A university marine-science group needs its own pictures of sea colour along coasts. Free satellite data are too coarse there, and large satellites are beyond its funds. It wants a three-unit CubeSat with solar panels and an ocean-colour camera. A mission integrator will match it to the group's licensed radios, load it into a rented dispenser and hand it over in orbit. The integrator must be able to charge, load and check the closed craft from outside. No one can reach it after launch.

The radios come as PC/104 units of 90.2 x 95.9 mm. The 10 W picture transmitter works at 8.2 GHz, and commands go by VHF/UHF. The craft works in vacuum, in sun and shade by turns, at about 550 km.

| Need | Target or limit |
|---|---|
| Body (CubeSat standard) | 100.0 ± 0.1 mm square, 340.5 ± 0.3 mm long; rails 8.5 mm wide |
| Folded parts | at most 6.5 mm beyond the rails |
| Mass | 6 kg at most |
| Colour bands | 8, taken in one pass |
| Ground sample from 550 km | 150 m or finer |
| Swath from 550 km | 200 km or wider |
| Dark reading | after each scene, without turning the craft |
| Solar power, square to the sun | 18 W or more, cells warm |
| Electrical load | 25 W peak at 7.4 V nominal |
| Turning | 90° about any axis within 60 s |
| Launch vibration | 14 g rms random, folded parts staying inside their limit |
| Safety | no load powered in the dispenser; no radio or release for 30 minutes after it |
| Volume | 2 a year |
| Hardware cost aim | US$250,000 a craft, without launch |

# The design

**What the orbit and the launch ask**

- The ground passes at about 7 km/s, so a 150 m line lasts 150/7000 = 21 ms.
- With 10 µm pixels, 150 m from 550 km needs a focal length of at least 0.010 × 550,000/150 = 37 mm.
- Small stiff parts are sized for three times the rms level, 42 g. Thin folded panels resonate and need their own check.

**Design decisions**

1. **Eight fixed lenses, with nothing scanning.** A filter wheel before one lens would have to change eight filters in 21 ms. Instead, eight 45 mm f/5 triplets stand in four rows of two, and the orbit does the scanning. The sample is 0.010 × 550,000/45 = 122 m. An image of ±9 mm gives 18 × 550/45 = 220 km. Two images at 22 mm pitch take 40 mm, so each 40.8 mm line sensor serves two bands. The cost aim settles on one lens and one barrel design for all eight bands.

2. **The light path lies across the body.** It is 66 mm from front glass to pixels, which leaves room behind for two boards. The imager takes 98 mm of the length. Each barrel is focused in an M12 x 0.5 thread and locked with epoxy, as the thread has no preload.

3. **Keeping bands and wings out of each other's light.** Each band has a black tunnel with three stops of 0.2 mm shim. The wing over the lenses opens to 100°, the others to 90°. At 90° its tip would stand 5° from the top bands' line of sight, inside the lens's round field of 11° half angle, though above the line that the sensors see. At 100° it stands about 14° away.

4. **A shutter that survives one dead solenoid.** A slotted vane slides 3 mm in front of the sensors. A spring holds it open with 0.19 N. Through the lever that asks 0.24 N of one solenoid and 0.13 N of the other. They give 0.5 and 0.35 N at full gap, so either closes it alone.

5. **Four single wings.** A cell gives 2.4 V × 0.44 A = 1.06 W. One long body face holds eight at most, 8.4 W. Two long wings hold 14, 14.8 W. Two long and two short wings hold 22, 23.2 W. A second leaf on each long wing does not fit: panel, gap, wing and cell already stand 1.6 + 2 + 1.6 + 0.3 = 5.5 mm beyond the rails. Twelve body cells keep some charge coming in other attitudes. The wings are 1.6 mm FR4 circuit boards, which are structure and wiring in one; carbon panels would add moulds and separate wiring for eight wings a year.

6. **Springs open the wings, and heat releases them.** Motors used once would add cost and drives. Two springs of 0.7 mm wire give each long wing 2 × 193,000 × 0.7⁴/(64 × 3.3 × 15) = 29 N mm per radian: about 65 N mm folded and 20 open. Short wings have 0.5 mm wire, 25 and 13.5 N mm. Polymer lines tie the wings down, each over a first and a spare heater. There is no latch; spring torque alone holds a wing open. Full wheel torque loads a long wing's hinge with only about 0.1 N mm.

7. **Where the folded wings are held.** Coned pins carry each wing 2 mm off its panel. A long wing is tied at 146 and 324 mm from its hinge, with aluminium strips along its edges at the middle tie. A short wing is tied at 110 and 227 mm, and the middle tie draws it onto two silicone pads. Tied at 227 mm alone, it would have its first mode near 41 Hz, and its middle would swing 3 to 5 mm with 1.0 mm of room. The middle tie costs two more heaters and their wiring on each, and a gap between the cells on the wing and on the zenith panel.

8. **Three wheels for turning.** The body's inertia is 5 × (0.1² + 0.34²)/12 = 0.052 kg m², and about 0.08 with wings. A 90° turn in 60 s peaks at 0.052 rad/s, so it needs 4.2 mN m s and 0.14 mN m. A 38 mm stainless flywheel of 2.0 × 10⁻⁵ kg m² stores 14 mN m s at 6,500 rpm, and its motor gives 2 mN m. It runs directly on two 684 bearings with vacuum grease. Two magnetic rods and a coil unload the wheels.

9. **An open frame.** A one-piece tube would hide the card edges where the harness plugs in. Two milled frames, each with two rails, close on five doweled bulkheads; two thin walls follow last. The inner width is 96 mm, so the frame walls are relieved 0.5 mm each beside the 95.9 mm radio units.

10. **Heat goes into the frame.** The transmitter's 10 W cross a 38 mm square pad, 1 mm thick, into a boss of the base frame: 10 × 0.001/(3 × 0.00144) = 2.3 K.

11. **Dead until released.** Sprung rods in two diagonal feet work switches in series, and a pull pin adds a third break. Each parts both battery and sun from the loads. A 40 Wh pack carries 25 W through 0.6 h of shade with 15 Wh. A service socket charges and loads the closed craft.

12. **Leads across the hinges.** Each wing lead is gripped on both sides of its hinge, with a 17.5 mm loop between; folding takes 16 mm. Panel leads have slack loops, so they are plugged with the panel drawn off.

**Making two a year**

- Frames, bulkheads, optical bench, wheel housings: milled 6061, with the rail frames, the bench and the imager's two bulkheads anodised black; no castings or dies.
- Hinge brackets and leaves: milled 7075, bores reamed in line.
- Barrels, flywheels, rest pins, pull pin, separation rods: turned 303. Wheel shafts: 420, hardened and ground.
- Stops, walls, vane, imager skin: laser-cut, the last two also folded.
- Wings, panels and cards: routed circuit boards.
- Bought: cells, glass, sensors, motors, bearings, radios, battery, antenna module.

**Putting it together**

1. Build lenses, baffle, shutter and sensors on the bench. Focus on live pictures, lock the threads, then close the skin.
2. Build and balance the wheels; screw them to their deck.
3. Stack radios, battery and cards on four M3 rods.
4. Close the rail frames round stack, wheels and imager. Plug in the harness.
5. Fit antenna module, walls and panels, then pull pin, patch antenna, hinges and top panel.
6. Fit the wings. Tighten each one's screws while it lies folded on its cones, then tie it.

For service, the patch antenna, the body panels and then the walls come off and expose the card edges. On the ground, wings are opened with their hinges upright, as the springs are sized for orbit.

**Check against the brief**

- Body and rails: nominal sizes met; each craft to be measured. The wings are 83.0 mm wide, exactly the space between the rails, which leaves nothing for tolerance. The integrator must give the width of the dispenser's guides, or the wings must be narrowed; the fit is then to be tried.
- Folded parts: met at rest with nominal sizes, 6.2 mm at the edge strips. The usual ±0.16 mm on each of two boards could use up the 0.3 mm left, so boards must be picked for thickness and each craft is to be measured.
- Mass: met, 5.0 kg.
- Bands, sample, swath: met by geometry, 8, 122 m and 220 km; sharpness and stray light to be tested.
- Dark reading: provided by the shutter; its light-tightness is to be tested.
- Solar power: met as drawn, about 21.7 W at the cells, at 2.25 V each when warm and with one wing tilted 10°. The ties that the long wings still need leave 19.7 W, so the cells' true temperature must be worked out first.
- Load: met only if the computer keeps the large loads apart, as 25 W is 25/7.4 = 3.4 A. Drives, a dark reading and the downlink at once would draw 1.1 + 2.5 + 1.35 = 4.95 A, or 37 W. Drives and a dark reading alone take 3.6 A, before the boards and the command radio, so the computer must ease the wheels then. A full load table is to be worked out, and the switching to be tested.
- Turning: met, with over three times the momentum needed.
- Vibration: missed by estimate on the long wings; on the short wings inside the limit by estimate with nominal boards, to be tested. The middle tie cuts a short wing's longest span from 215 to 110 mm, which lifts its first mode from 41 to 41 × (215/110)² = 157 Hz. Swing falls with the 1.5th power of frequency, and the usual 14 g spectrum rises from 0.11 to 0.16 g²/Hz between the two, a factor of 1.2 in swing. So 3 to 5 mm become 0.5 to 0.8 mm. The room is 1.0 mm, but only 0.7 mm with both boards at their thickest, so these boards must be no thicker than nominal. A shake test at 14 g rms in the chosen dispenser must therefore clear the short wings before the design is released. The long wings miss by the same sum. Their longest span is 313.5 − 146 = 167.5 mm, which gives 41 × (215/167.5)² = 68 Hz and a swing of 1.7 to 2.8 mm, again with 1.0 mm of room. The strips stiffen only the first 54 mm of that span, where it bends least, and have just 0.3 mm of room themselves. Before the design is released, each long wing must therefore get two middle ties on pads, near 105 and 210 mm, in place of the one with strips; no span is then longer than a short wing's. That takes the room of one cell on each long wing, which leaves 21.7 × 20/22 = 19.7 W, and the side panels' cells must be moved apart for the guards. The model still lacks these ties and the room for them. The long wings are to be tested too; the cards, imager and wheel bearings are still to be worked out at 42 g.
- Safety: breaks provided; the 30-minute timer to be tested.
- Access from outside: provided by the service socket, which the folded wings leave open.
- Vacuum, sun and shade: not shown. The temperatures of battery, imager and wings round the orbit must be calculated, then checked in a vacuum chamber.
- Picture link at 8.2 GHz: missed by estimate. The patch antenna's 13 mm disc on FR4 resonates near 1.84 × 300/(2π × 6.5 × √4.3) = 6.5 GHz. It must shrink to under 10 mm and be tuned.
- Volume: met, with no moulds or dies.
- Cost: not costed; prices of bought parts and machining must be summed against the US$250,000. One lens design, circuit-board wings and spring hinges serve it.

design.py (build123d, millimetres) builds the pieces and their assembly, and ends with product, the parts list, where each made piece names the folder of its shop programs. Its other words: bodies: what moves as one, the first standing still; joins: how the copies of a body hold; joints: a tree, each at 0 in the pose drawn; stops: copies that meet at the end of a range; loops: pins that close a linkage; springs: their two ends; cables: drawn only; order: each copy with the way it comes from, and how far; show: about six seconds of the product at work; yearly: how many are made in a year; spec: the ratings, loads, sizes and flows of such a product; drives: what moves each axis. Part 1 of 4:

FILE: design.py
"""A 3U ocean-colour CubeSat with four spring-opened solar wings, three reaction wheels and an eight-band imager."""
import math

from build123d import *


# ---- Frame (CubeSat Design Specification, 3U: rails 8.5 wide with R1 edges). The imager looks along +x.
SIDE, LENGTH, RAIL, RAIL_EDGE, FOOT = 100, 340.5, 8.5, 1, 6.5
WALL, RIB, RIM = 2, 7.5, 9
HALF, INNER, SPAN = SIDE / 2, SIDE - 2 * WALL, SIDE - 2 * RAIL
TOP = LENGTH - FOOT
NADIR, LEFT, ZENITH, RIGHT = range(4)  # the side faces, in quarter turns from +x
PCB = 1.6
PANEL_WIDTH, PANEL_FOOT, PANEL_FACE = 82.6, 5, HALF + PCB
PANEL_SCREW, PANEL_SCREW_PITCH = 38, 160
PANEL_SCREWS = [(side * PANEL_SCREW, LENGTH / 2 + k * PANEL_SCREW_PITCH) for k in (-1, 0, 1) for side in (-1, 1)]
WALL_SCREW, ROW_PITCH = 32.5, 20
ROSES, LOW_ROSE = [(47, 60), (117, 60), (197.5, 40), (277.5, 68)], (35.5, 38)  # height and diameter of the ribbed cut-outs
DOWEL, DOWEL_AT, DOWEL_DEEP, DOWEL_HOLE = (2, 6), (15, 2.3), 4.2, 2.05  # two dowels locate each bulkhead in each rail frame
STACK_RELIEF, COAX_WAY = 0.5, 14  # in the walls
SPOKE, ROSE_CORNER, RAIL_FILLET = 5, 3.2, 1.6
VIEW_PORT = 60
CORNER_WIDE, CORNER_TIGHT, HARNESS_WAY = 43, 45.4, 16  # cable ways past the bulkheads
PITCH = {1.6: 0.35, 2: 0.4, 2.5: 0.45, 3: 0.5, 8: 0.75}
CLEAR = {1.6: 1.8, 2: 2.2, 2.5: 2.7, 3: 3.2}
SINK = {2: 4.5, 2.5: 5.6}  # ISO 10642 heads

# ---- Hinges: x runs out along the wing, y along the pin, z up from the pin
HINGE_R, HINGE_Z, HINGE_LENGTH, HINGE_PIN = 52, 336, 50, 2
LUG, EYE, KNUCKLE, TAIL = 4, 2.2, 2, 3.8
GUSSET, PIN_SEAT = 6.5, 2.03  # the leaf's gussets bear the 1.25 N m with which a wing meets its stop; the seat of a 2 mm pin
CLIP_GROOVE, CLIP, CLIP_PLAY, PIN_END = 1.5, (4, 0.4), 0.05, 0.8  # a DIN 6799 clip outside each eye keeps the pin
BRACKET_LENGTH, BRACKET_WIDTH, BRACKET_THICK = 56, 7.5, 2.5
TOP_SCREW_R, TOP_SCREW = 45.5, 25
WING_ROOT, WING_LIFT, LEAF_THICK, LEAF_END = 3.5, 1.6, 1.5, 11.4
LEAF_WIDTH = HINGE_LENGTH - 2 * LUG - 0.2
LEAF_SCREWS, PILOT, PILOT_LENGTH = [(8.5, -9), (8.5, 9)], 3.4, PCB - 0.3
OPEN, OPEN_NADIR = 90, 100  # the wing over the imager opens further, out of its view
COIL_D, COIL_PITCH, COIL_TURNS, BODY_LEG, WING_LEG = 4, 0.8, 15, 4.2, 5.5  # for weightlessness: on the ground a stand bears the open wings
LONG_SPRING, SHORT_SPRING = (0.7, 40), (0.5, 110)  # wire, and degrees of wind left when open: a pair gives 65 or 25 N mm folded, 20 or 13.5 open
COIL_STARTS, LEG_SEAT = (-15.8, 3.4), 0.9
LEG_DROOP = math.degrees(math.asin(COIL_D / 2 / math.hypot(WING_ROOT, LEG_SEAT)) - math.atan2(LEG_SEAT, WING_ROOT))
LEAD_SLOT, LEAD_SLOT_END, LEAD_GROOVE = 3.2, 13, 1.5
SLEEVE, SLEEVE_AT = 4, (-5.5, TOP - HINGE_Z - LEAD_GROOVE / 2)  # a sleeve in the bracket and one in the wing's slot grip the lead
LOOP_BEND = {OPEN: 2.6, OPEN_NADIR: 2.5}  # radius of its loop between them, which is 17.5 long; folding takes 16

# ---- Wings and cells
CELL_WIDTH, CELL_LENGTH, CELL_CROP, CELL_THICK = 69, 39.7, 7.5, 0.3
FRONT_TABS, BACK_TABS, TAB_PITCH, TAB = (-22, 0, 22), (-16, 16), 3.5, (0.9, 1.6, 0.15)  # pairs of interconnects at the square and the cropped edge
WING_WIDTH, ROOT_NOTCH, ROOT_HALF = 83, 10, 35.5
FIRST_CELL, OUTER_CELL, SHORT_OUTER_CELL, CELL_PITCH = 16, 158, 120, 40.7  # the outer cells start beyond the middle tie
LONG_CELLS = [FIRST_CELL + k * CELL_PITCH for k in range(3)] + [OUTER_CELL + k * CELL_PITCH for k in range(4)]
SHORT_CELLS = [start + k * CELL_PITCH for start in (FIRST_CELL, SHORT_OUTER_CELL) for k in range(2)]
LONG_TIP = [(321, -41.5), (321, -35.5), (327.5, -35.5), (327.5, 23.5), (321.5, 23.5), (321.5, 32), (318.5, 32), (318.5, 41.5)]
SHORT_TIP = [(222.5, -41.5), (222.5, -29), (231.5, -29), (231.5, 29), (222.5, 29), (222.5, 41.5)]
LONG_TIES, SHORT_TIES, TIE_HOLE = (146, 324), (227, 110), 5  # the second guard on each panel is turned round; a short wing's tip guard must not be, as the patch plate is below it
LONG_REST, SHORT_REST = (313.5, 37.5), (215.5, 35)
NOSE_D, NOSE_HIGH, NOSE_ANGLE = 1.9, 1.4, 30  # a rest pin's cone, which a side load cannot lock in the wing's hole
SNUBBER_AT, SNUBBER = (110, 38), (5, 2.2)  # the middle tie draws a folded short wing onto two pads, which keep it off the body's cells
STRIP_FROM, STRIP_TO, STRIP_WIDTH, STRIP_THICK, STRIP_LIP = 100, 200, 6, 1, 1
STRIP_SCREW = (LONG_TIES[0], 33)
BODY_PITCH = 41.4
SIDE_CELLS = [180.5 - k * BODY_PITCH for k in range(4)]  # upper edges
ZENITH_CELLS = [start - k * BODY_PITCH for start in (314.4, 205.2) for k in range(2)]  # the middle tie's guard lies between the pairs
GUARD_WIDTH, GUARD_BELOW, GUARD_ABOVE, GUARD_HEIGHT = 10, 4, 7, 1.8
GUARD_WINDOW, CUTTER, CUTTER_PITCH = (7, 6.2), (2.4, 5, 1.2), 2.7  # the tie line lies over a first and a spare cutter
LINE_WAY, LINE_FUNNEL, LINE_WAY_HIGH = 1.8, 3.4, 0.9  # its way passes a melted end, and is lower than the cutters' hot faces
STAND_OFF = HINGE_R + WING_LIFT - PANEL_FACE  # between a folded wing and its panel

# ---- Fittings on the panels
PATCH_Z, PATCH_WIDTH, PATCH_HEIGHT, PATCH_THICK, PATCH_EAR, PATCH_DISC = 63.5, 77, 80, 2, 8.5, 13
PATCH_SCREWS = [(i * (PATCH_WIDTH - PATCH_EAR) / 2, j * (PATCH_HEIGHT + PATCH_EAR) / 2) for i in (-1, 1) for j in (-1, 1)]
PATCH_SOCKET, PATCH_WAY = -2.5, 12  # each patch's socket lies this far from its centre; the nadir panel's opening for it
SUN_SENSOR, SUN_SCREW = (-3, -11), 7.3
TOP_DIODE, NADIR_DIODE, TOP_THERMISTOR, NADIR_THERMISTOR = (25, 10), (5, 15), (28.5, -1), (-12.5, 15)
TEST_PADS = [(-1.5 + k * 8.5, 39.7) for k in (-1, 0, 1)]
GPS_Z, ZENITH_SENSOR, SIDE_DIODE = PATCH_Z, (0, LOW_ROSE[0]), (-20, 300)

# ---- Imager: sizes across are y, sizes along run up from IMAGER_Z, depths are x
IMAGER_Z, IMAGER_LENGTH = 228.5, 98
OPTIC_Y, BAND_PITCH, ROW_FIRST, CCD_PITCH = 4, 22, 26, 21
ROWS = [ROW_FIRST + k * CCD_PITCH for k in range(4)]
BANDS = [(OPTIC_Y + side * BAND_PITCH / 2, row) for row in ROWS for side in (-1, 1)]
FINDER = (18.5, 6.5)
SLOT_LENGTH, SLOT_WIDTH, FINDER_WINDOW, APERTURE = 47, 14, (16, 13), (19, 10)
SCRAMBLER_FACE, LIGHT_PATH = 48.5, 66
SCRAMBLER, FILTER = (19.6, 13, 4), (20.6, 14, 3)
FRONT_X, FRONT_THICK, FRONT_LUG, SKIN_HALF, SKIN = 45, 2, 7, 45, 1
FILTER_X = SCRAMBLER_FACE - SCRAMBLER[2] - FILTER[2]
BENCH_X, BENCH, BENCH_FROM, BENCH_TO, BENCH_ARM = 13, 5, -30.5, 44.3, 8
BENCH_TOP = BENCH_X + BENCH
BENCH_SCREWS, BENCH_DOWELS = (-19.5, 33), (-27, 27)
MOUNT, MOUNT_SPIGOT, MOUNT_SCREWS = (21, 16, 3), 14, [(8.2, 5.7), (-8.2, -5.7)]
BARREL_X, BARREL_D, BARREL_LENGTH, FOCUS_D, FOCUS_PITCH, FOCUS_LENGTH = 22.5, 15, 12.5, 12, 0.5, 7
# Lenses: diameter, seat, rim, and the radii of the front and back faces, negative where hollow
LENSES = [(10, 1.5, 1.2, -32.6, 11.8), (12, 3.6, 2.5, -13.6, -37.9), (13, 8.3, 1.3, 23.7, 130.8)]  # rear, middle, front: 45 mm, in focus 40 behind the barrel's shoulder
FINDER_LENSES = [(4, 2.5, 1, -12.8, 5.4), (5, 6.5, 1, 4.5, -6.7)]  # 11.5 mm
LENS_LAND, LENS_STOP, DRIVER_SLOT = 0.6, 8.2, (1, 0.6)  # the stop gives f/5; a blade in the slots turns a barrel to focus
FINDER_X, FINDER_D, FINDER_LENGTH, FINDER_NECK, FINDER_POST = 35.5, 8, 13.5, 4.5, 8
FINDER_FILTER, FINDER_STOP = (6, 9.5), (4.5, 5)  # diameters and seats; the stop's 1 mm hole gives f/11.5
HOOD_D, HOOD_BORE, HOOD_REACH, HOOD_SHOULDER = 12, 7, 5.4, 2
FINDER_SCREWS = [(FINDER[0] + side * 11, 8) for side in (-1, 1)]
BAFFLE_X, BAFFLE_WIDTH, BAFFLE_FROM, TUNNEL, TUNNEL_CORNER = -12.5, 56, 16.5, (20, 15), 4.2
STOPS, STOP_THICK, LEDGE = [(15, (14.2, 5.4)), (7, (16.2, 3.8)), (1, (17.6, 2.6))], 0.2, 1
BAFFLE_SIDE = OPTIC_Y + BAFFLE_WIDTH / 2
BAFFLE_SCREWS = [(OPTIC_Y + side * 24.5, along) for side in (-1, 1) for along in (36.5, 78.5)]
FRONT_POSTS = [(y, along) for y in (-24, 39) for along in (12, 86)]
BOARD_POSTS = [(y, along) for y in (-27, 41) for along in (15.5, 78.5)]
CCD_TOP, MASK_POST, MASK_SCREW, MASK = SCRAMBLER_FACE - LIGHT_PATH + 1.5, 8, 29, (65, 11, 1.5)
CCD_BANKS, CCD_PINS, CCD_PIN, CCD_HOLE = 32, (1.27, 9), (0.45, 0.3, 7.5), 0.75
CCD_BOARD_X, ANALOG_GAP, BACK_GAP = CCD_TOP - MASK_POST - PCB, 12, 6
ANALOG_X = CCD_BOARD_X - ANALOG_GAP - PCB
SKIN_X = ANALOG_X - BACK_GAP
LUG_X, LUG_ALONG = FRONT_X - FRONT_LUG / 2 - 0.2, (3, IMAGER_LENGTH - 3)
MOTHER_Y = -41
MOTHER_SCREWS = [(along, BENCH_X + BENCH / 2) for along in (BENCH_ARM / 2, IMAGER_LENGTH - BENCH_ARM / 2)] + [(along, LUG_X) for along in (14, 84)]
MODULE_AT, MODULE, MODULE_GAP, MODULE_PLUG, MODULE_PLUGS = (IMAGER_LENGTH / 2, 8.5), (80, 57), 5, (45, 6), 47
MODULE_HOLES = [(i * (MODULE[0] / 2 - 3.2), j * (MODULE[1] / 2 - 3.2)) for i in (-1, 1) for j in (-1, 1)]
CHIP, GAP_PAD = (17, 17, 1.6), 1  # the processor's 4 W pass through a pad into the baffle block and the bench
HEAT_FACE = MOTHER_Y + MODULE_GAP + PCB + CHIP[2] + GAP_PAD
D_HEIGHT, D_Y, D_MATED = 6, 12, 6.8  # mated D connectors stand 6.35 to 7.1 from flange to flange
D_LARGE, D_SMALL = (-9, 25.3, 33.3), (-26, 17, 25)  # x, shell and screw pitch of the DA and DE shells (IEC 60807-3)
D_SCREWS = [(x, D_Y + side * screws / 2) for x, _, screws in (D_LARGE, D_SMALL) for side in (-1, 1)]
D_PITCH, D_ROW, D_PIN, D_HOLE = 2.29, 1.98, (0.7, 3), 1  # high-density contacts
D_CONTACTS = {D_LARGE: ((9, 9, 8), 8.625), D_SMALL: ((5, 5, 5), 4.315)}  # in each row from the D's wide side, and from the middle to contact 1
INTERFACE_POSTS = [(-32, -26), (2, -33)]  # bear the board beside its edge plug
LINK_AT, EDGE_ANALOG, EDGE_INTERFACE = (7, 57.5), 50, -28.5
EDGE, EDGE_SOCKET, EDGE_AXIS = (16, 6, 4.7), (16, 4, 3), 2.7  # a plug, its floating socket on the motherboard, and their axis over the plug's board
EDGE_TONGUE, EDGE_FUNNEL = (13.4, 1.6, 2.2), 0.6
EDGE_Y = MOTHER_Y + EDGE_SOCKET[2] + EDGE[1] / 2
EDGE_SOCKETS = [(EDGE_ANALOG, ANALOG_X + PCB + EDGE_AXIS, 0), (D_HEIGHT + PCB + EDGE_AXIS, EDGE_INTERFACE, 90)]  # on the motherboard, and their turn

# ---- Shutter
TRAVEL, VANE_X, VANE, VANE_BEND, SLIT = 3, -13.8, 0.5, 0.5, (44, 2.4)
GUIDE_X, GUIDE_Y, GUIDE_PIN, EAR = -9, (OPTIC_Y - 25, OPTIC_Y + 25), 16, 4.4
EAR_LOW, EAR_HIGH, SPRING_POCKET = BAFFLE_FROM - TRAVEL, 92, 6  # the ears' inner faces
SMALL_SPRING, VANE_WIRE, ROD_WIRE = 3.2, 0.2, 0.3
FLANGE_Y, FLANGE_FROM, FLANGE_TO = 35.1, 20, 86
PIVOT_X, PIVOT_ALONG, LEVER_ARM, LEVER_THICK, LEVER_HUB, LEVER_BOSS = 9.5, 62, 19.5, 1.8, 1, 0.8
SOLENOID_Y, SOLENOID_X, SOLENOID_D, SOLENOID_LENGTH, SOLENOID_FACE = 34, (25, 38.2), 13, 27, 47
SOLENOID_NOSE, SET_BACK = 8, (0, 2)  # the outer one has the longer stroke, and stands on a spacer: both plungers end 0.5 short of their poles
UPRIGHT, BRACKET_BASE, BRACKET_END = 6, 3, 75
BRACKET_SCREWS = [(SOLENOID_Y + side * 4.2, along) for along in (SOLENOID_FACE + UPRIGHT + 4.2, BRACKET_END - 3.2) for side in (-1, 1)]
LEVER_SLOT, SOLENOID_WAY, LEAD_BUSH = (3.4, 13), (34.5, 11), 3.2
LEVER_SWING = math.degrees(math.asin(TRAVEL / LEVER_ARM))
STROKES = [(x - PIVOT_X) * math.tan(math.radians(LEVER_SWING)) for x in SOLENOID_X]

STACK_HOLES = [(-40, -42.9), (40, -42.9), (-36.2, 42.9), (37.5, 42.9)]
CARD, CARD_NOTCH, HEADER_AT, HEADER, HEADER_PINS = (90, 95), (3, 24), (0.6, 39.5), (66.4, 10.2), 4
PC104, HEAT_BOSS = (90.2, 95.9), 40  # the bought units' outline; the base frame's boss under the transmitter
STACK_Z, TRANSMITTER, STACK_ROD = 25, 18, 145
RADIO_SPACER, BATTERY_SPACER, CLAMP_SPACER, SPACER, END_SPACER, END_HEADER = 2, 24, 2.5, 15, 9, 6
CLAMP_THICK, CLAMP_POSTS = 2.5, [(-36, -4), (32, -4), (-17, -43), (13, -43)]  # the plate that presses the pack on its card, and the posts that fence it in
POST_SLEEVE = 6  # a silicone sleeve on each post lies against the pack's pouch
BATTERY_GAP = BATTERY_SPACER + CLAMP_THICK + CLAMP_SPACER
RADIO_Z = STACK_Z + TRANSMITTER + RADIO_SPACER
BATTERY_Z = RADIO_Z + PCB + SPACER
CLAMP_Z = BATTERY_Z + PCB + BATTERY_SPACER
POWER_Z, COMPUTER_Z, NAVIGATION_Z, ATTITUDE_Z = (BATTERY_Z + PCB + BATTERY_GAP + k * (PCB + SPACER) for k in range(4))
STACK_RIB_Z = ATTITUDE_Z + PCB + END_SPACER
CARD_LEVELS = (POWER_Z, COMPUTER_Z, NAVIGATION_Z, ATTITUDE_Z)
PACK_AT, PACK, PACK_EDGE = (-2, -4), (62, 72, 23), 2.5
JACK_AT, JACK, JACK_DEEP = (-35.3, 10), (17, 6, 5), 14  # for a 3.5 mm plug (IEC 60603-11)
PULL_PIN_AT, PULL_PIN_D, GRIP = (-JACK_AT[1], POWER_Z + PCB + JACK[2] / 2), 3.5, (8, 4)
SERVICE_Y, SERVICE, SERVICE_WAY = -22.5, (9, 19.9, 7.8), (21, 9)  # Micro-D, 9 way (MIL-DTL-83513), and the opening for its plug
SERVICE_AT = (-SERVICE_Y, BATTERY_Z + PCB + SERVICE[2] / 2)
RECEIVER_AT, RECEIVER, RECEIVER_PLUG = (-2, -6), (71, 46), 31
RECEIVER_HOLES = [(i * (RECEIVER[0] / 2 - 3.4), j * (RECEIVER[1] / 2 - 3.4)) for i in (-1, 1) for j in (-1, 1)]
DECK_Z, DECK_FLOOR, END_FLOOR = (LENGTH - RIB) / 2, 2.5, 2
JACK_POST = D_MATED - END_FLOOR
RIB_LEVELS = (FOOT, STACK_RIB_Z, DECK_Z, IMAGER_Z - RIB, TOP - RIB)
TORQUER_LENGTH, TORQUER_FOOT, COIL_AT, COIL = 62, 28, (10, 10), (48, 36, 6)
TORQUER_PLACES = [Pos(3, -31, DECK_FLOOR), Pos(-31, 6, DECK_FLOOR) * Rot(0, 0, 90)]

# ---- Reaction wheels: z runs from the housing's back
WHEEL_BOX, WHEEL_DEPTH, WHEEL_ROOM, WHEEL_FLOOR, WHEEL_CORNER, WHEEL_FOOT = 44, 20, 40, 3, 18, 14.5
STATOR_Z, STATOR_BORE, STATOR_D, STATOR = 4.5, 13, 23.2, 5
BEARING_BORE, BEARING_D, BEARING_WIDTH, BEARING_GAP, WAVE = 4, 9, 4, 10, 0.6  # 684
BEARING_LANDS, BALL_CIRCLE, BALL = (5.6, 6), 6.1, 1.2
BEARING_Z = (STATOR_Z + STATOR - BEARING_WIDTH, STATOR_Z + STATOR + BEARING_GAP)
FLYWHEEL_Z, FLYWHEEL_D, FLYWHEEL_BORE, FLYWHEEL_CUP, FLYWHEEL_WIDTH, HUB_BORE = 4, 38, 28, 7, 14.5, 5
COVER, COVER_BOSS, BEARING_SEAT, WHEEL_LEAD = 2.5, 5.5, BEARING_D + 0.03, (10, 0)
WHEEL_Z = DECK_Z + RIB
WHEEL_PLACES = [Plane.YZ.location * Pos(-14, WHEEL_Z + WHEEL_BOX / 2, 20), Plane.XZ.location * Pos(-14, WHEEL_Z + WHEEL_BOX / 2, 18), Pos(-14, 14, WHEEL_Z)]
WHEEL_FEET = [(place * Pos(side * WHEEL_FOOT, 0, WHEEL_DEPTH / 2)).position for place in WHEEL_PLACES[:2] for side in (-1, 1)] + [(WHEEL_PLACES[2] * Pos(side * WHEEL_CORNER, side * WHEEL_CORNER)).position for side in (-1, 1)]
DECK_WAYS = [(-14, 14, 28), (13, -11, 14)]

ROD_AT, ROD_D, ROD_LENGTH, ROD_TRAVEL, ROD_COLLAR = (44.8, -6.4), 2, 17, 2.5, 3.4
ROD_ROOM = ROD_COLLAR + 1.2  # the base frame stands clear of each rod's collar and spring
ROD_PLACES = [Rot(0, 0, turn) * Pos(ROD_AT[0], -HALF - ROD_AT[1], 0) for turn in (0, 180)]
BLOCK_Z, BLOCK, BLOCK_SCREW = 14.2, (5, 12, 10), (45, 19)
ANTENNA_Z, ANTENNA_SIDE, ANTENNA_SCREW, ANTENNA_WAY = 0.5, 98, (43.5, 22), -34
ANTENNA_SOCKETS, ANTENNA_SOCKET = (-5.5, 5.5), 2.4  # for its coaxial cable and its release lead; they stand in the base frame's slot
BAY, BAY_Z, BAY_HEIGHT, DOOR_PIVOT = (22, 24), 1.1, 3.2, (46.5, -10.5)  # the doors swing 0.8 under the panels

# ---- Harness sockets: x and y on the board, the way the mouth faces (None: up), and the board's side
WING_PADS = [(12.8, -5), (12.8, 5)]
PANEL_SOCKET, SIDE_SOCKET = (-3, ROSES[1][0] - 19.5, 0, -1), (0, POWER_Z + PCB + 2.8, 90, -1)  # a side panel's lies lengthwise between two cards
TOP_SOCKETS = {"nadir": (27, 0, 0, -1), "left": (0, 27, 90, -1), "zenith": (-27, 0, 180, -1), "right": (0, -27, 270, -1), "array": (-14, 14, 180, -1), "sun": (-20, -20, 180, -1)}
POWER_SOCKETS = {"nadir": (31, 15, 0, 1), "left": (-29, 25, 180, 1), "zenith": (-31, -23, 180, 1), "right": (15, -34, 270, 1), "array": (-31, -4, 180, 1)}
BATTERY_SOCKETS = {"pack": (35.5, 21, None, 1), "near": (38, -26, None, 1), "far": (-40, 24, None, 1)}
ATTITUDE_SOCKETS = {"x": (38.5, -2, 0, 1), "y": (38.5, -22, 0, 1), "z": (38.5, 18, 0, 1), "rod x": (-4, 22, None, 1), "rod y": (6, 22, None, 1), "coil": (16, 22, None, 1), "sun": (-38.5, -5.5, 180, 1)}
IMAGER_SOCKET, SHUTTER_SOCKET = (31, 0, 0, 1), (-2, 33, 0, 1)
FINDER_SOCKET, MOTHER_SOCKET = (FINDER[0], 11, 90, -1), (4.5, 28, None, 1)

UP, DOWN = (Align.CENTER, Align.CENTER, Align.MIN), (Align.CENTER, Align.CENTER, Align.MAX)


# ---------------------------------------------------------------- places and features
def face(k, r):
    """On side face k, r from the axis: x across, y up, z outward."""
    return Rot(0, 0, 90 * k) * Plane.YZ.offset(r).location


def hinge(k):
    return Rot(0, 0, 90 * k) * Pos(HINGE_R, 0, HINGE_Z)


def opening(k):
    return OPEN_NADIR if k == NADIR else OPEN


def spring_of(k):
    return SHORT_SPRING if k in (NADIR, ZENITH) else LONG_SPRING


def leaf(k):
    return hinge(k) * Rot(0, OPEN - opening(k), 0)


def wing(k):
    return leaf(k) * Pos(0, 0, WING_LIFT)


def optic(depth):
    """In the imager, at that x: x across, y along, z toward the sea."""
    return Plane.YZ.offset(depth).location * Pos(0, IMAGER_Z)


FLIP = Rot(180, 0, 0)
MOTHER = Plane((0, MOTHER_Y - PCB, IMAGER_Z), x_dir=(0, 0, 1), z_dir=(0, 1, 0)).location
LEVER = Plane((PIVOT_X, BAFFLE_SIDE + 0.1, IMAGER_Z + PIVOT_ALONG), x_dir=(1, 0, 0), z_dir=(0, 1, 0)).location


def bore(d, depth):
    """A flat-bottomed hole down from each current location."""
    Cylinder(d / 2, depth, align=DOWN, mode=Mode.SUBTRACT)


def drilled(d, depth):
    """A blind hole that ends in a 140 degree point."""
    bore(d, depth)
    with Locations((0, 0, -depth)):
        Cone(0, d / 2, d / 2 * math.tan(math.radians(20)), align=DOWN, mode=Mode.SUBTRACT)


def tapped(d, depth):
    """A blind thread, drilled three pitches deeper."""
    bore(d, depth)
    drilled(d - PITCH[d], depth + 3 * PITCH[d])


def pin_seat(depth):
    """A blind reamed hole in which a 2 mm pin is bonded."""
    bore(PIN_SEAT, depth)
    drilled(1.85, depth + 1)


def countersunk(d, depth):
    bore(CLEAR[d], depth)
    Cone(CLEAR[d] / 2, SINK[d] / 2, (SINK[d] - CLEAR[d]) / 2, align=DOWN, mode=Mode.SUBTRACT)


def lead_in(d, size=0.3):
    Cone(d / 2, d / 2 + size, size, align=DOWN, mode=Mode.SUBTRACT)


def between(x0, x1, y0, y1, mode=Mode.ADD, r=0):
    """A rectangle by its edges, in the current sketch."""
    with Locations(((x0 + x1) / 2, (y0 + y1) / 2)):
        if r:
            RectangleRounded(abs(x1 - x0), abs(y1 - y0), r, mode=mode)
        else:
            Rectangle(abs(x1 - x0), abs(y1 - y0), mode=mode)


def inside_corners(sketch):
    """The sharp re-entrant corners of a sketch in hand, which a router or mill leaves round."""
    ring = [Vector(0.05, 0).rotate(Axis.Z, 22.5 + 45 * k) for k in range(8)]
    return [v for f in sketch.faces() for v in f.vertices() if sum(f.is_inside(Vector(v) + step) for step in ring) > 5]


def turned(profile):
    """A body of revolution about z, from (radius, z) corners."""
    with BuildPart() as part:
        with BuildSketch(Plane.XZ):
            Polygon(*profile, align=None)
        revolve(axis=Axis.Z)
    return part.part


def disc(d, height):
    with BuildPart() as part:
        Cylinder(d / 2, height, align=UP)
    return part.part


def ring(inner, outer, height):
    with BuildPart() as part:
        Cylinder(outer / 2, height, align=UP)
        Hole(inner / 2)
    return part.part


# ---------------------------------------------------------------- frame
def roses(heights):
    """Round cut-outs, each left with a cross of ribs."""
    with BuildSketch() as sketch:
        for height, d in heights:
            with Locations((0, height)):
                Circle(d / 2)
                for angle in (45, -45):
                    Rectangle(d + 2, SPOKE, rotation=angle, mode=Mode.SUBTRACT)
        fillet([v for v in sketch.vertices() if abs(v.X) < 0.3 * min(d for _, d in heights) or abs(v.X) > SPOKE], ROSE_CORNER)
    return sketch.sketch


def wall_holes():
    """The row of holes along each rail, and the countersinks over the bulkheads."""
    with Locations((0, LENGTH / 2)):
        with GridLocations(2 * PANEL_SCREW, ROW_PITCH, 2, 2 * PANEL_SCREW_PITCH // ROW_PITCH + 1):
            bore(CLEAR[2.5], WALL)
    with Locations(*[(side * WALL_SCREW, z + RIB / 2) for z in RIB_LEVELS for side in (-1, 1)]):
        countersunk(2.5, WALL)


def make_rail_frame():
    """Two rails and the wall between them; the outer face is z = 0."""
    with BuildPart() as part:
        with BuildSketch():
            between(-HALF, HALF, 0, LENGTH)
            between(-SPAN / 2, SPAN / 2, -5, FOOT, Mode.SUBTRACT, RAIL_FILLET)
            between(-SPAN / 2, SPAN / 2, TOP, LENGTH + 5, Mode.SUBTRACT, RAIL_FILLET)
            between(-BRACKET_LENGTH / 2 - 0.7, BRACKET_LENGTH / 2 + 0.7, TOP - BRACKET_THICK - 0.7, LENGTH, Mode.SUBTRACT, RAIL_FILLET)
        extrude(amount=-RAIL)
        fillet([e for e in part.edges().filter_by(Axis.Y).group_by(Axis.Z)[-1] if e.length > LENGTH - 1], RAIL_EDGE)
        with BuildSketch(Plane.XY.offset(-WALL)):  # the rails are angles between their solid feet
            between(-INNER / 2, INNER / 2, FOOT, TOP, r=RAIL_FILLET)
            between(-SPAN / 2, SPAN / 2, 0, LENGTH)
        extrude(amount=-RAIL, mode=Mode.SUBTRACT)
        with BuildSketch(Plane.XY.offset(STACK_RELIEF - WALL)):  # room for the PC/104 units' edges
            between(-PC104[0] / 2 - 1.4, PC104[0] / 2 + 1.4, STACK_Z - STACK_RELIEF, RADIO_Z + PCB + 1, r=RAIL_FILLET)
        extrude(amount=-STACK_RELIEF, mode=Mode.SUBTRACT)
        extrude(roses(ROSES), amount=-WALL, mode=Mode.SUBTRACT)
        wall_holes()
        with Locations(*[(side * DOWEL_AT[0], z + DOWEL_AT[1]) for z in RIB_LEVELS for side in (-1, 1)]):
            bore(DOWEL_HOLE, WALL)
        with Locations(BLOCK_SCREW):
            countersunk(2, WALL)
        with Locations(Location((ROD_AT[0], 0, ROD_AT[1]), (90, 0, 0))):  # guide of the separation rod
            bore(ROD_D + 0.1, FOOT + 0.5)
    return part.part


def make_shear_wall():
    with BuildPart() as part:
        with BuildSketch():
            between(-SPAN / 2 + 0.1, SPAN / 2 - 0.1, FOOT, TOP)
            between(-BRACKET_LENGTH / 2 - 0.7, BRACKET_LENGTH / 2 + 0.7, TOP - BRACKET_THICK - 0.7, LENGTH, Mode.SUBTRACT, RAIL_FILLET)
            between(-VIEW_PORT / 2, VIEW_PORT / 2, IMAGER_Z, IMAGER_Z + IMAGER_LENGTH, Mode.SUBTRACT, ROSE_CORNER)
            with Locations((0, PATCH_Z)):
                Circle(COAX_WAY / 2, mode=Mode.SUBTRACT)
            with Locations(SERVICE_AT):
                RectangleRounded(*SERVICE_WAY, 1, mode=Mode.SUBTRACT)
        extrude(amount=-WALL)
        extrude(roses([LOW_ROSE, *ROSES[1:3]]), amount=-WALL, mode=Mode.SUBTRACT)
        wall_holes()
        with Locations(*[(x, PATCH_Z + y) for x, y in PATCH_SCREWS]):
            bore(2, WALL)
    return part.part


def bulkhead_outline(corner, ways):
    """A bulkhead's outline: corners notched for the rails, and a harness way on each side listed."""
    with BuildSketch() as sketch:
        Rectangle(INNER, INNER)
        for i in (-1, 1):
            for j in (-1, 1):
                between(i * corner, i * (SIDE - corner), j * (SPAN / 2 - 0.6), j * (SIDE - SPAN / 2), Mode.SUBTRACT, 2.1)
        for side in ways:
            between(side * (corner - 0.2), side * (SIDE - corner), -HARNESS_WAY / 2, HARNESS_WAY / 2, Mode.SUBTRACT, 2.1)
    return sketch.sketch


def tray(z):
    with BuildSketch(Plane.XY.offset(z)) as sketch:
        RectangleRounded(INNER - 2 * RIM, INNER - 2 * RIM, 5.5)
    return sketch.sketch


def edge_holes(*offsets):
    """A bulkhead's threads for the walls' screws, and the seats of its dowels."""
    with Locations(*[face(k, INNER / 2) * Pos(side * offset, RIB / 2) for k in range(4) for offset in offsets for side in (-1, 1)]):
        tapped(2.5, 5.5)
    with Locations(*[face(k, INNER / 2) * Pos(side * DOWEL_AT[0], DOWEL_AT[1]) for k in (LEFT, RIGHT) for side in (-1, 1)]):
        pin_seat(DOWEL_DEEP)


def make_base_frame():  # carries the stack and takes the transmitter's heat
    with BuildPart() as part:
        extrude(bulkhead_outline(CORNER_WIDE, ()), amount=RIB)
        extrude(tray(DECK_FLOOR), amount=RIB, mode=Mode.SUBTRACT)
        with BuildSketch():
            with Locations((ANTENNA_WAY, 0)):
                SlotOverall(20, 8, rotation=90)
        extrude(amount=DECK_FLOOR, mode=Mode.SUBTRACT)
        with BuildSketch():
            RectangleRounded(HEAT_BOSS, HEAT_BOSS, 3)
        extrude(amount=STACK_Z - FOOT - GAP_PAD)
        with Locations(*STACK_HOLES):
            Cylinder(2.8, STACK_Z - FOOT, align=UP)
        with Locations(*[(x, y, STACK_Z - FOOT) for x, y in STACK_HOLES]):
            tapped(3, 6)
        with BuildSketch():
            with Locations(*ROD_PLACES):
                Circle(ROD_ROOM / 2)
        extrude(amount=STACK_Z - FOOT, mode=Mode.SUBTRACT)
        with Locations(*[Rot(0, 0, 90 * k) * Pos(*ANTENNA_SCREW, RIB) for k in range(4)]):
            bore(2.5, RIB)
        edge_holes(WALL_SCREW, PANEL_SCREW)
    return part.part


def make_stack_rib():  # clamps the stack and carries the torquers
    with BuildPart() as part:
        extrude(bulkhead_outline(CORNER_WIDE, (-1, 1)), amount=RIB)
        extrude(tray(DECK_FLOOR), amount=RIB, mode=Mode.SUBTRACT)
        with BuildSketch():
            with Locations(COIL_AT):
                RectangleRounded(COIL[1] - 2, COIL[1] - 2, 5.5)
            with Locations(*STACK_HOLES):
                Circle(CLEAR[3] / 2)
        extrude(amount=RIB, mode=Mode.SUBTRACT)
        with Locations(*[place * Pos(side * TORQUER_FOOT, 0, -DECK_FLOOR) * FLIP for place in TORQUER_PLACES for side in (-1, 1)]):
            countersunk(2.5, DECK_FLOOR)
        edge_holes(WALL_SCREW)
    return part.part


def make_wheel_deck():
    with BuildPart() as part:
        extrude(bulkhead_outline(CORNER_WIDE, (-1, 1)), amount=RIB)
        extrude(tray(0), amount=RIB - DECK_FLOOR, mode=Mode.SUBTRACT)
        with BuildSketch():  # the wheels' leads leave the tray here
            between(0, HALF, -HARNESS_WAY / 2, HARNESS_WAY / 2)
        extrude(amount=RIB - DECK_FLOOR, mode=Mode.SUBTRACT)
        for x, y, d in DECK_WAYS:
            with Locations((x, y, RIB)):
                bore(d, RIB)
        with Locations(*[Pos(p.X, p.Y, RIB - DECK_FLOOR) * FLIP for p in WHEEL_FEET]):
            countersunk(2.5, DECK_FLOOR)
        edge_holes(WALL_SCREW, PANEL_SCREW)
    return part.part


def d_shape(length, width, r):
    """The trapezoid of a D connector, long in y, its wide side at +x."""
    with BuildSketch() as sketch:
        Trapezoid(length, width, 80, rotation=90)
        fillet(sketch.vertices(), r)
    return sketch.sketch


def d_contacts(size):
    """The contacts of a female D connector that faces down, about its middle and in the order of their numbers."""
    rows, first = D_CONTACTS[size]
    return [((1 - row) * D_ROW, first + (row % 2 / 2 - n) * D_PITCH) for row, count in enumerate(rows) for n in range(count)]


def bench_holes():
    for d, places in ((CLEAR[2.5], BENCH_SCREWS), (DOWEL_HOLE, BENCH_DOWELS)):
        with Locations(*[(BENCH_X + BENCH / 2, y, RIB) for y in places]):
            bore(d, RIB)


def make_imager_base():  # bulkhead that closes the imager's lower end
    with BuildPart() as part:
        extrude(bulkhead_outline(CORNER_TIGHT, (-1,)), amount=RIB)
        extrude(tray(0), amount=RIB - END_FLOOR, mode=Mode.SUBTRACT)
        for x, shell, _ in (D_LARGE, D_SMALL):
            extrude(Pos(x, D_Y) * d_shape(shell + 2, 9.8, 2.8), amount=RIB, mode=Mode.SUBTRACT)
        for d, places in ((CLEAR[2.5], D_SCREWS), (2.5, INTERFACE_POSTS)):
            with Locations(*[(*p, RIB) for p in places]):
                bore(d, RIB)
        bench_holes()
        edge_holes(WALL_SCREW)
    return part.part


def make_top_frame():  # closes the imager's upper end and seats the hinges
    with BuildPart() as part:
        extrude(bulkhead_outline(CORNER_TIGHT, (-1,)), amount=RIB)
        extrude(tray(END_FLOOR), amount=RIB, mode=Mode.SUBTRACT)
        with BuildSketch(Plane.XY.offset(END_FLOOR)):
            between(-HALF, 0, -HARNESS_WAY / 2, HARNESS_WAY / 2)
        extrude(amount=RIB, mode=Mode.SUBTRACT)
        with BuildSketch(Plane.XY.offset(RIB - BRACKET_THICK)):
            Rectangle(SIDE, BRACKET_LENGTH + 0.1)
            Rectangle(BRACKET_LENGTH + 0.1, SIDE)
        extrude(amount=RIB, mode=Mode.SUBTRACT)
        with Locations(*[Rot(0, 0, 90 * k) * Pos(TOP_SCREW_R, side * TOP_SCREW, RIB) for k in range(4) for side in (-1, 1)]):
            bore(2.5, RIB)
        bench_holes()
        edge_holes(WALL_SCREW, PANEL_SCREW)
    return part.part


# ---------------------------------------------------------------- panels
def body_panel(rest):
    """A side panel's outline with the holes for its screws and rest pins."""
    with BuildSketch() as sketch:
        between(-PANEL_WIDTH / 2, PANEL_WIDTH / 2, PANEL_FOOT, TOP)
        between(-HINGE_LENGTH / 2 - 0.4, HINGE_LENGTH / 2 + 0.4, TOP - 5, LENGTH, Mode.SUBTRACT, 1)
        with Locations(*PANEL_SCREWS):
            Circle(CLEAR[2.5] / 2, mode=Mode.SUBTRACT)
        with Locations(*[(side * rest[1], HINGE_Z - rest[0]) for side in (-1, 1)]):
            Circle(1, mode=Mode.SUBTRACT)
    return sketch.sketch


def make_side_panel():
    with BuildPart() as part:
        extrude(body_panel(LONG_REST), amount=PCB)
    return part.part


def make_nadir_panel():
    with BuildPart() as part:
        extrude(body_panel(SHORT_REST), amount=PCB)
        with BuildSketch():
            with Locations(*[(OPTIC_Y, IMAGER_Z + row) for row in ROWS]):
                SlotOverall(SLOT_LENGTH, SLOT_WIDTH)
            with Locations((FINDER[0], IMAGER_Z + FINDER[1])):
                RectangleRounded(*FINDER_WINDOW, 3)
            with Locations((0, PATCH_Z)):
                Circle(PATCH_WAY / 2)
                with Locations(*PATCH_SCREWS):
                    Circle(CLEAR[2] / 2)
        extrude(amount=PCB, mode=Mode.SUBTRACT)
    return part.part


def make_zenith_panel():
    with BuildPart() as part:
        extrude(body_panel(SHORT_REST), amount=PCB)
        with BuildSketch():
            with Locations(PULL_PIN_AT):
                Circle(PULL_PIN_D / 2 + 0.5)
            with Locations(SERVICE_AT):
                RectangleRounded(*SERVICE_WAY, 1)
            with Locations(ZENITH_SENSOR):
                with GridLocations(2 * SUN_SCREW, 0, 2, 1):
                    Circle(CLEAR[1.6] / 2)
        extrude(amount=PCB, mode=Mode.SUBTRACT)
    return part.part


def make_top_panel():
    with BuildPart() as part:
        with BuildSketch():
            Rectangle(SIDE - 1, SIDE - 1)
            with GridLocations(SIDE, SIDE, 2, 2):
                RectangleRounded(2 * RAIL + 0.8, 2 * RAIL + 0.8, 1, mode=Mode.SUBTRACT)
            with PolarLocations(HINGE_R, 4):  # room for the hinges' tails and the wings' leads
                RectangleRounded(2 * TAIL + 2, LEAF_WIDTH + 1.2, 0.6, mode=Mode.SUBTRACT)
                SlotOverall(15, LEAD_SLOT, mode=Mode.SUBTRACT)
            with PolarLocations(TOP_SCREW_R, 4):
                with Locations((0, -TOP_SCREW), (0, TOP_SCREW)):
                    Circle(CLEAR[2.5] / 2, mode=Mode.SUBTRACT)
            with Locations(*[(SUN_SENSOR[0] + side * SUN_SCREW, SUN_SENSOR[1]) for side in (-1, 1)]):
                Circle(CLEAR[1.6] / 2, mode=Mode.SUBTRACT)
        extrude(amount=PCB)
    return part.part


def make_patch_plate():
    with BuildPart() as part:
        with BuildSketch():
            Rectangle(PATCH_WIDTH, PATCH_HEIGHT + 2 * PATCH_EAR)
            with Locations(*[(0, side * (PATCH_HEIGHT / 2 + PATCH_EAR)) for side in (-1, 1)]):
                RectangleRounded(PATCH_WIDTH - 2 * PATCH_EAR, 2 * PATCH_EAR, 2, mode=Mode.SUBTRACT)
            with Locations(*PATCH_SCREWS):
                Circle(CLEAR[2] / 2, mode=Mode.SUBTRACT)
        extrude(amount=PATCH_THICK)
    return part.part


def make_patch_disc():
    with BuildPart() as part:
        Cylinder(PATCH_DISC / 2, 0.5, align=UP)
    return part.part


def make_cutter_guard():
    """Frames two line cutters. The tie line passes under both its sides, so its own pull presses it on the hot faces; the cut ends leave by funnels."""
    with BuildPart() as part:
        with BuildSketch():
            between(-GUARD_WIDTH / 2, GUARD_WIDTH / 2, -GUARD_BELOW, GUARD_ABOVE, r=1)
            RectangleRounded(*GUARD_WINDOW, 0.9, mode=Mode.SUBTRACT)
        extrude(amount=GUARD_HEIGHT)
        with BuildSketch():
            inner, outer = GUARD_WINDOW[0] / 2, GUARD_WIDTH / 2
            Polygon((inner, -LINE_FUNNEL / 2), (outer, -LINE_WAY / 2), (outer, LINE_WAY / 2), (inner, LINE_FUNNEL / 2), align=None)
            mirror(about=Plane.YZ)
        extrude(amount=LINE_WAY_HIGH, mode=Mode.SUBTRACT)
    return part.part


REST_PIN = [(0, -1.5), (0.8, -1.5), (0.975, -1.3), (0.975, 0), (1.8, 0), (1.8, STAND_OFF), (NOSE_D / 2, STAND_OFF),
            (NOSE_D / 2 - NOSE_HIGH * math.tan(math.radians(NOSE_ANGLE)), STAND_OFF + NOSE_HIGH), (0, STAND_OFF + NOSE_HIGH)]


def make_rest_pin():
    return turned(REST_PIN)


def make_solar_cell():
    with BuildPart() as part:
        with BuildSketch() as sketch:
            between(0, CELL_LENGTH, -CELL_WIDTH / 2, CELL_WIDTH / 2)
            chamfer(sketch.vertices().group_by(Axis.X)[-1], CELL_CROP)
        extrude(amount=CELL_THICK)
        with BuildSketch():
            with Locations(*[(0, y) for y in FRONT_TABS], *[(CELL_LENGTH, y) for y in BACK_TABS]):
                with GridLocations(0, TAB_PITCH, 1, 2):
                    Rectangle(2 * TAB[0], TAB[1])
        extrude(amount=TAB[2])
    return part.part


def make_sun_sensor():
    with BuildPart() as part:
        with BuildSketch():
            SlotOverall(2 * SUN_SCREW + 4.4, 4.4)
            with GridLocations(2 * SUN_SCREW, 0, 2, 1):
                Circle(CLEAR[1.6] / 2, mode=Mode.SUBTRACT)
        extrude(amount=1.2)
        with BuildSketch():
            RectangleRounded(10.6, 8.5, 1.5)
        extrude(amount=3.2)
        with Locations((0, 0, 3.2)):
            bore(4, 0.6)
    return part.part


def make_sun_window():
    with BuildPart() as part:
        Cylinder(2, 0.5, align=UP)
    return part.part


def make_photodiode():
    with BuildPart() as part:
        Box(4.4, 3.9, 1.2, align=UP)
    return part.part


def make_navigation_antenna():
    with BuildPart() as part:
        with BuildSketch():
            RectangleRounded(18, 18, 2)
        extrude(amount=3.8)
        Box(13, 13, 4, align=UP)
    return part.part


# ---------------------------------------------------------------- wings and hinges
def wing_outline(tip, notch, ties, rest):
    """notch: from, to and depth of the cut in each long edge."""
    with BuildSketch() as sketch:
        Polygon((WING_ROOT, ROOT_HALF), (WING_ROOT, -ROOT_HALF), (ROOT_NOTCH, -ROOT_HALF), (ROOT_NOTCH, -WING_WIDTH / 2), *tip, (ROOT_NOTCH, WING_WIDTH / 2), (ROOT_NOTCH, ROOT_HALF), align=None)
        for side in (-1, 1):
            between(notch[0], notch[1], side * (WING_WIDTH / 2 - notch[2]), side * WING_WIDTH, Mode.SUBTRACT)
        fillet(inside_corners(sketch), 0.6)
        SlotOverall(2 * LEAD_SLOT_END, LEAD_SLOT, mode=Mode.SUBTRACT)
        with Locations(*LEAF_SCREWS):
            Circle(PILOT / 2 + 0.05, mode=Mode.SUBTRACT)
        with Locations(*[(tie, side * TIE_HOLE) for tie in ties for side in (-1, 1)]):
            Circle(0.5, mode=Mode.SUBTRACT)
        with Locations(*[(rest[0], side * rest[1]) for side in (-1, 1)]):
            Circle(1, mode=Mode.SUBTRACT)
    return sketch.sketch


def make_long_wing():
    with BuildPart() as part:
        extrude(wing_outline(LONG_TIP, (STRIP_FROM - 0.7, STRIP_TO + 0.7, STRIP_LIP + 0.05), LONG_TIES, LONG_REST), amount=PCB)
        with Locations(*[(STRIP_SCREW[0], side * STRIP_SCREW[1], PCB) for side in (-1, 1)]):
            bore(PILOT + 0.1, PCB)
    return part.part


def make_short_wing():
    middle = HINGE_Z - LENGTH / 2  # the notches pass the panel's middle screws
    with BuildPart() as part:
        extrude(wing_outline(SHORT_TIP, (middle - 1, middle + 4.5, 5.8), SHORT_TIES, SHORT_REST), amount=PCB)
    return part.part


def edge_strip(side):
    """Stiffens a long wing's edge at the middle tie; z = 0 lies on the wing."""
    edge, inner, at = WING_WIDTH / 2, WING_WIDTH / 2 - STRIP_WIDTH, STRIP_SCREW[0]
    with BuildPart() as part:
        with BuildSketch() as sketch:
            Polygon((STRIP_FROM, edge), (STRIP_FROM, inner + 1.5), (STRIP_FROM + 1.5, inner), (at - 10, inner), (at - 3, inner - 7), (at + 3, inner - 7), (at + 10, inner), (STRIP_TO - 5, inner), (STRIP_TO, edge - STRIP_LIP), (STRIP_TO, edge), align=None)
            fillet([v for v in sketch.vertices() if abs(v.X - at) < 11], 3.2)
        extrude(amount=STRIP_THICK)
        with BuildSketch():
            between(STRIP_FROM, STRIP_TO, edge - STRIP_LIP, edge)
        extrude(amount=-PCB)
        with Locations(STRIP_SCREW):  # pilot in the wing
            Cylinder(PILOT / 2, PILOT_LENGTH, align=DOWN)
            Hole(1)
        if side < 0:
            mirror(about=Plane.XZ, mode=Mode.REPLACE)
    return part.part


def make_left_strip():
    return edge_strip(1)

def make_right_strip():
    return edge_strip(-1)


def make_hinge_bracket():
    seat, front = TOP - HINGE_Z, HALF - HINGE_R
    with BuildPart() as part:
        with BuildSketch(Plane.XY.offset(seat)):
            between(front - BRACKET_WIDTH, front, -BRACKET_LENGTH / 2, BRACKET_LENGTH / 2)
        extrude(amount=-BRACKET_THICK)
        for start in (HINGE_LENGTH / 2, LUG - HINGE_LENGTH / 2):
            with BuildSketch(Plane.XZ.offset(-start)):
                Circle(EYE)
                Polygon((-EYE, 0), (-EYE, seat - BRACKET_THICK), (0, seat - BRACKET_THICK), (EYE * math.cos(math.radians(29)), -EYE * math.sin(math.radians(29))), align=None)
                Circle(PIN_SEAT / 2, mode=Mode.SUBTRACT)
            extrude(amount=LUG)
        with Locations(*[(TOP_SCREW_R - HINGE_R, side * TOP_SCREW, seat) for side in (-1, 1)]):
            bore(CLEAR[2.5], BRACKET_THICK)
        with Locations((front - BRACKET_WIDTH / 2, 0, seat)):  # way for the wing's lead
            Box(BRACKET_WIDTH, LEAD_SLOT + 0.2, LEAD_GROOVE, align=DOWN, mode=Mode.SUBTRACT)
    return part.part


def make_hinge_pin():
    """z = 0 is its middle."""
    groove, end = HINGE_LENGTH / 2 + CLIP_PLAY, HINGE_LENGTH / 2 + 2 * CLIP_PLAY + CLIP[1] + PIN_END
    half = [(HINGE_PIN / 2, groove), (CLIP_GROOVE / 2, groove), (CLIP_GROOVE / 2, end - PIN_END), (HINGE_PIN / 2, end - PIN_END), (HINGE_PIN / 2, end - 0.2), (HINGE_PIN / 2 - 0.2, end), (0, end)]
    return turned([(r, -z) for r, z in half[::-1]] + half)


def make_pin_clip():  # DIN 6799
    with BuildPart() as part:
        with BuildSketch():
            Circle(CLIP[0] / 2)
            Circle(CLIP_GROOVE / 2, mode=Mode.SUBTRACT)
            between(0, -CLIP[0], -0.64, 0.64, Mode.SUBTRACT)
        extrude(amount=CLIP[1])
    return part.part


def make_lead_sleeve():  # grips a wing's two wires
    with BuildPart() as part:
        with BuildSketch(Plane.YZ):
            SlotOverall(LEAD_SLOT, LEAD_GROOVE)
            SlotOverall(2.1, 0.9, mode=Mode.SUBTRACT)
        extrude(amount=-SLEEVE)
    return part.part


def coil_angle(angle):
    """How far a hinge spring is wound when its wing stands open at that angle."""
    return 360 * COIL_TURNS + 180 + LEG_DROOP - angle


def hinge_leaf(angle):
    """The leaf under a wing. Its tails land on the bracket when the wing has opened by that angle."""
    past = math.radians(angle - OPEN)
    heel = (-KNUCKLE * math.sin(past), -KNUCKLE * math.cos(past))
    slope = math.asin(KNUCKLE / GUSSET) + (WING_LIFT - LEAF_THICK) / GUSSET
    with BuildPart() as part:
        with BuildSketch(Plane.XY.offset(WING_LIFT)):
            between(WING_ROOT, LEAF_END, -LEAF_WIDTH / 2, LEAF_WIDTH / 2)
            between(KNUCKLE / 2, WING_ROOT + 1, -LEAF_WIDTH / 2, LEAF_WIDTH / 2)
            between(-WING_ROOT, WING_ROOT, LUG - LEAF_WIDTH / 2, LEAF_WIDTH / 2 - LUG, Mode.SUBTRACT, 1.1)
        extrude(amount=-LEAF_THICK)
        for start in (LEAF_WIDTH / 2, LUG - LEAF_WIDTH / 2):
            with BuildSketch(Plane.XZ.offset(-start)):
                Circle(KNUCKLE)
                Polygon((0, KNUCKLE), (-TAIL, KNUCKLE), (-TAIL, heel[1] + (TAIL + heel[0]) * math.tan(past)), heel, align=None)
                Polygon((0, 0), (KNUCKLE * math.sin(slope), -KNUCKLE * math.cos(slope)), (GUSSET, WING_LIFT - LEAF_THICK), (0, WING_LIFT), align=None)
            extrude(amount=LUG)
        with Locations(Rot(90, 0, 0)):
            Hole(HINGE_PIN / 2 + 0.025)
        with Locations(*[(x, y, WING_LIFT) for x, y in LEAF_SCREWS]):  # pilots in the wing
            Cylinder(PILOT / 2, PILOT_LENGTH, align=UP)
            Hole(1)
        with BuildSketch(Plane.XY.offset(LEG_SEAT)):  # seats of the springs' legs
            with Locations(*[(WING_ROOT, start + COIL_PITCH * coil_angle(angle) / 360) for start in COIL_STARTS]):
                SlotOverall(6.4, 1.7)
        extrude(amount=-LEAF_THICK, mode=Mode.SUBTRACT)
    return part.part


def make_hinge_leaf():
    return hinge_leaf(OPEN)


def make_nadir_leaf():
    return hinge_leaf(OPEN_NADIR)


def spring_tips(k):
    """Where the wire of a hinge spring on face k starts, leaves the coil, and ends."""
    droop, r = math.radians(LEG_DROOP + OPEN - opening(k)), (COIL_D - spring_of(k)[0]) / 2
    leaves = Vector(r * math.sin(droop), COIL_PITCH * coil_angle(opening(k)) / 360, r * math.cos(droop))
    return Vector(-r, 0, -BODY_LEG), leaves, leaves + Vector(math.cos(droop), 0, -math.sin(droop)) * WING_LEG


def hinge_spring(k):
    (start, leaves, end), wire = spring_tips(k), spring_of(k)[0]
    with BuildPart() as part:
        with BuildSketch(Plane.XY):
            between(COIL_D / 2 - wire, COIL_D / 2, -wire / 2 - 0.02, leaves.Y + wire / 2 + 0.02)
        revolve(axis=Axis.Y)
        for root, tip in ((Vector(start.X, 0, 0), start), (leaves, end)):
            with BuildSketch(Plane(root, z_dir=tip - root)):
                Circle(wire / 2 - 0.005)
            extrude(amount=(tip - root).length)
    return part.part


def make_hinge_spring():
    return hinge_spring(LEFT)


def make_nadir_spring():
    return hinge_spring(NADIR)


def make_zenith_spring():
    return hinge_spring(ZENITH)


# ---------------------------------------------------------------- imager
def make_optical_bench():
    with BuildPart() as part:
        with BuildSketch():
            between(MOTHER_Y, BENCH_TO, 0, IMAGER_LENGTH)
            between(MOTHER_Y - 10, HEAT_FACE, BENCH_ARM, IMAGER_LENGTH - BENCH_ARM, Mode.SUBTRACT, 3.2)
            with Locations(*BANDS):
                Circle(MOUNT_SPIGOT / 2 + 0.3, mode=Mode.SUBTRACT)  # room to centre each band
                with Locations(*MOUNT_SCREWS):
                    Circle(0.8, mode=Mode.SUBTRACT)
            with Locations((SOLENOID_Y, PIVOT_ALONG)):
                SlotOverall(*LEVER_SLOT[::-1], rotation=90, mode=Mode.SUBTRACT)
            with Locations(*FRONT_POSTS, *BOARD_POSTS, *FINDER_SCREWS):
                Circle(1.25, mode=Mode.SUBTRACT)
            with Locations(*BRACKET_SCREWS):
                Circle(1, mode=Mode.SUBTRACT)
            with Locations(SOLENOID_WAY):
                Circle(LEAD_BUSH / 2, mode=Mode.SUBTRACT)
        extrude(amount=BENCH)
        with Locations(*[(*p, BENCH) for p in BAFFLE_SCREWS]):
            countersunk(2.5, BENCH)
        ends = [Location((0, along, BENCH / 2), (turn, 0, 0)) for along, turn in ((0, 90), (IMAGER_LENGTH, -90))]
        with Locations(*[end * Pos(y, 0) for end in ends for y in BENCH_SCREWS]):
            tapped(2.5, 4.8)
        with Locations(*[end * Pos(y, 0) for end in ends for y in BENCH_DOWELS]):
            pin_seat(DOWEL_DEEP)
        with Locations(*[Location((MOTHER_Y, along, BENCH / 2), (0, -90, 0)) for along, _ in MOTHER_SCREWS[:2]]):
            tapped(2.5, 5.5)
    return part.part


def tunnel(step, play=0):
    """A tunnel's sides and corner radius below so many ledges."""
    return TUNNEL[0] - 2 * play, TUNNEL[1] - 2 * (step * LEDGE + play), TUNNEL_CORNER - play


def baffle_stop(step):
    with BuildPart() as part:
        with BuildSketch():
            RectangleRounded(*tunnel(step, 0.1))
            SlotOverall(*STOPS[step][1], mode=Mode.SUBTRACT)
        extrude(amount=STOP_THICK)
    return part.part


def make_front_stop():
    return baffle_stop(0)


def make_middle_stop():
    return baffle_stop(1)


def make_field_stop():
    return baffle_stop(2)


def make_baffle_block():
    """Eight stepped black tunnels that keep the bands apart; it also guides the vane, carries the lever and takes the processor's heat."""
    depth, guide = BENCH_X - BAFFLE_X, GUIDE_X - BAFFLE_X
    with BuildPart() as part:
        with BuildSketch() as sketch:
            between(BAFFLE_SIDE - BAFFLE_WIDTH, BAFFLE_SIDE, BAFFLE_FROM, IMAGER_LENGTH)
            between(HEAT_FACE, OPTIC_Y, MODULE_AT[0] - CHIP[0] / 2, MODULE_AT[0] + CHIP[0] / 2)
            fillet(inside_corners(sketch), 5.2)
        extrude(amount=depth)
        for step, floor in enumerate([*(height for height, _ in STOPS), 0]):
            with BuildSketch(Plane.XY.offset(floor)):
                with Locations(*BANDS):
                    RectangleRounded(*tunnel(step))
            extrude(amount=depth, mode=Mode.SUBTRACT)
        with BuildSketch():  # room for the vane's upper ears, which stop against it
            for y, side in zip(GUIDE_Y, (-1, 1)):
                between(y - side * (EAR / 2 + 1.6), y + side * 10, EAR_HIGH, IMAGER_LENGTH + 5, r=1.6)
        extrude(amount=2 * guide, mode=Mode.SUBTRACT)
        with Locations(*[(*p, depth) for p in BAFFLE_SCREWS]):
            tapped(2.5, 6)
        with Locations(*[Location((y, BAFFLE_FROM, guide), (90, 0, 0)) for y in GUIDE_Y]):
            pin_seat(GUIDE_PIN - 5.5)
        with Locations(Location((GUIDE_Y[1], BAFFLE_FROM, guide), (90, 0, 0))):
            bore(SMALL_SPRING + 0.4, SPRING_POCKET)
        with Locations(*[Location((y, EAR_HIGH, guide), (-90, 0, 0)) for y in GUIDE_Y]):
            pin_seat(GUIDE_PIN - 5.5)
        with Locations(Location((BAFFLE_SIDE, PIVOT_ALONG, PIVOT_X - BAFFLE_X), (0, 90, 0))):
            tapped(2, 4.8)
    return part.part
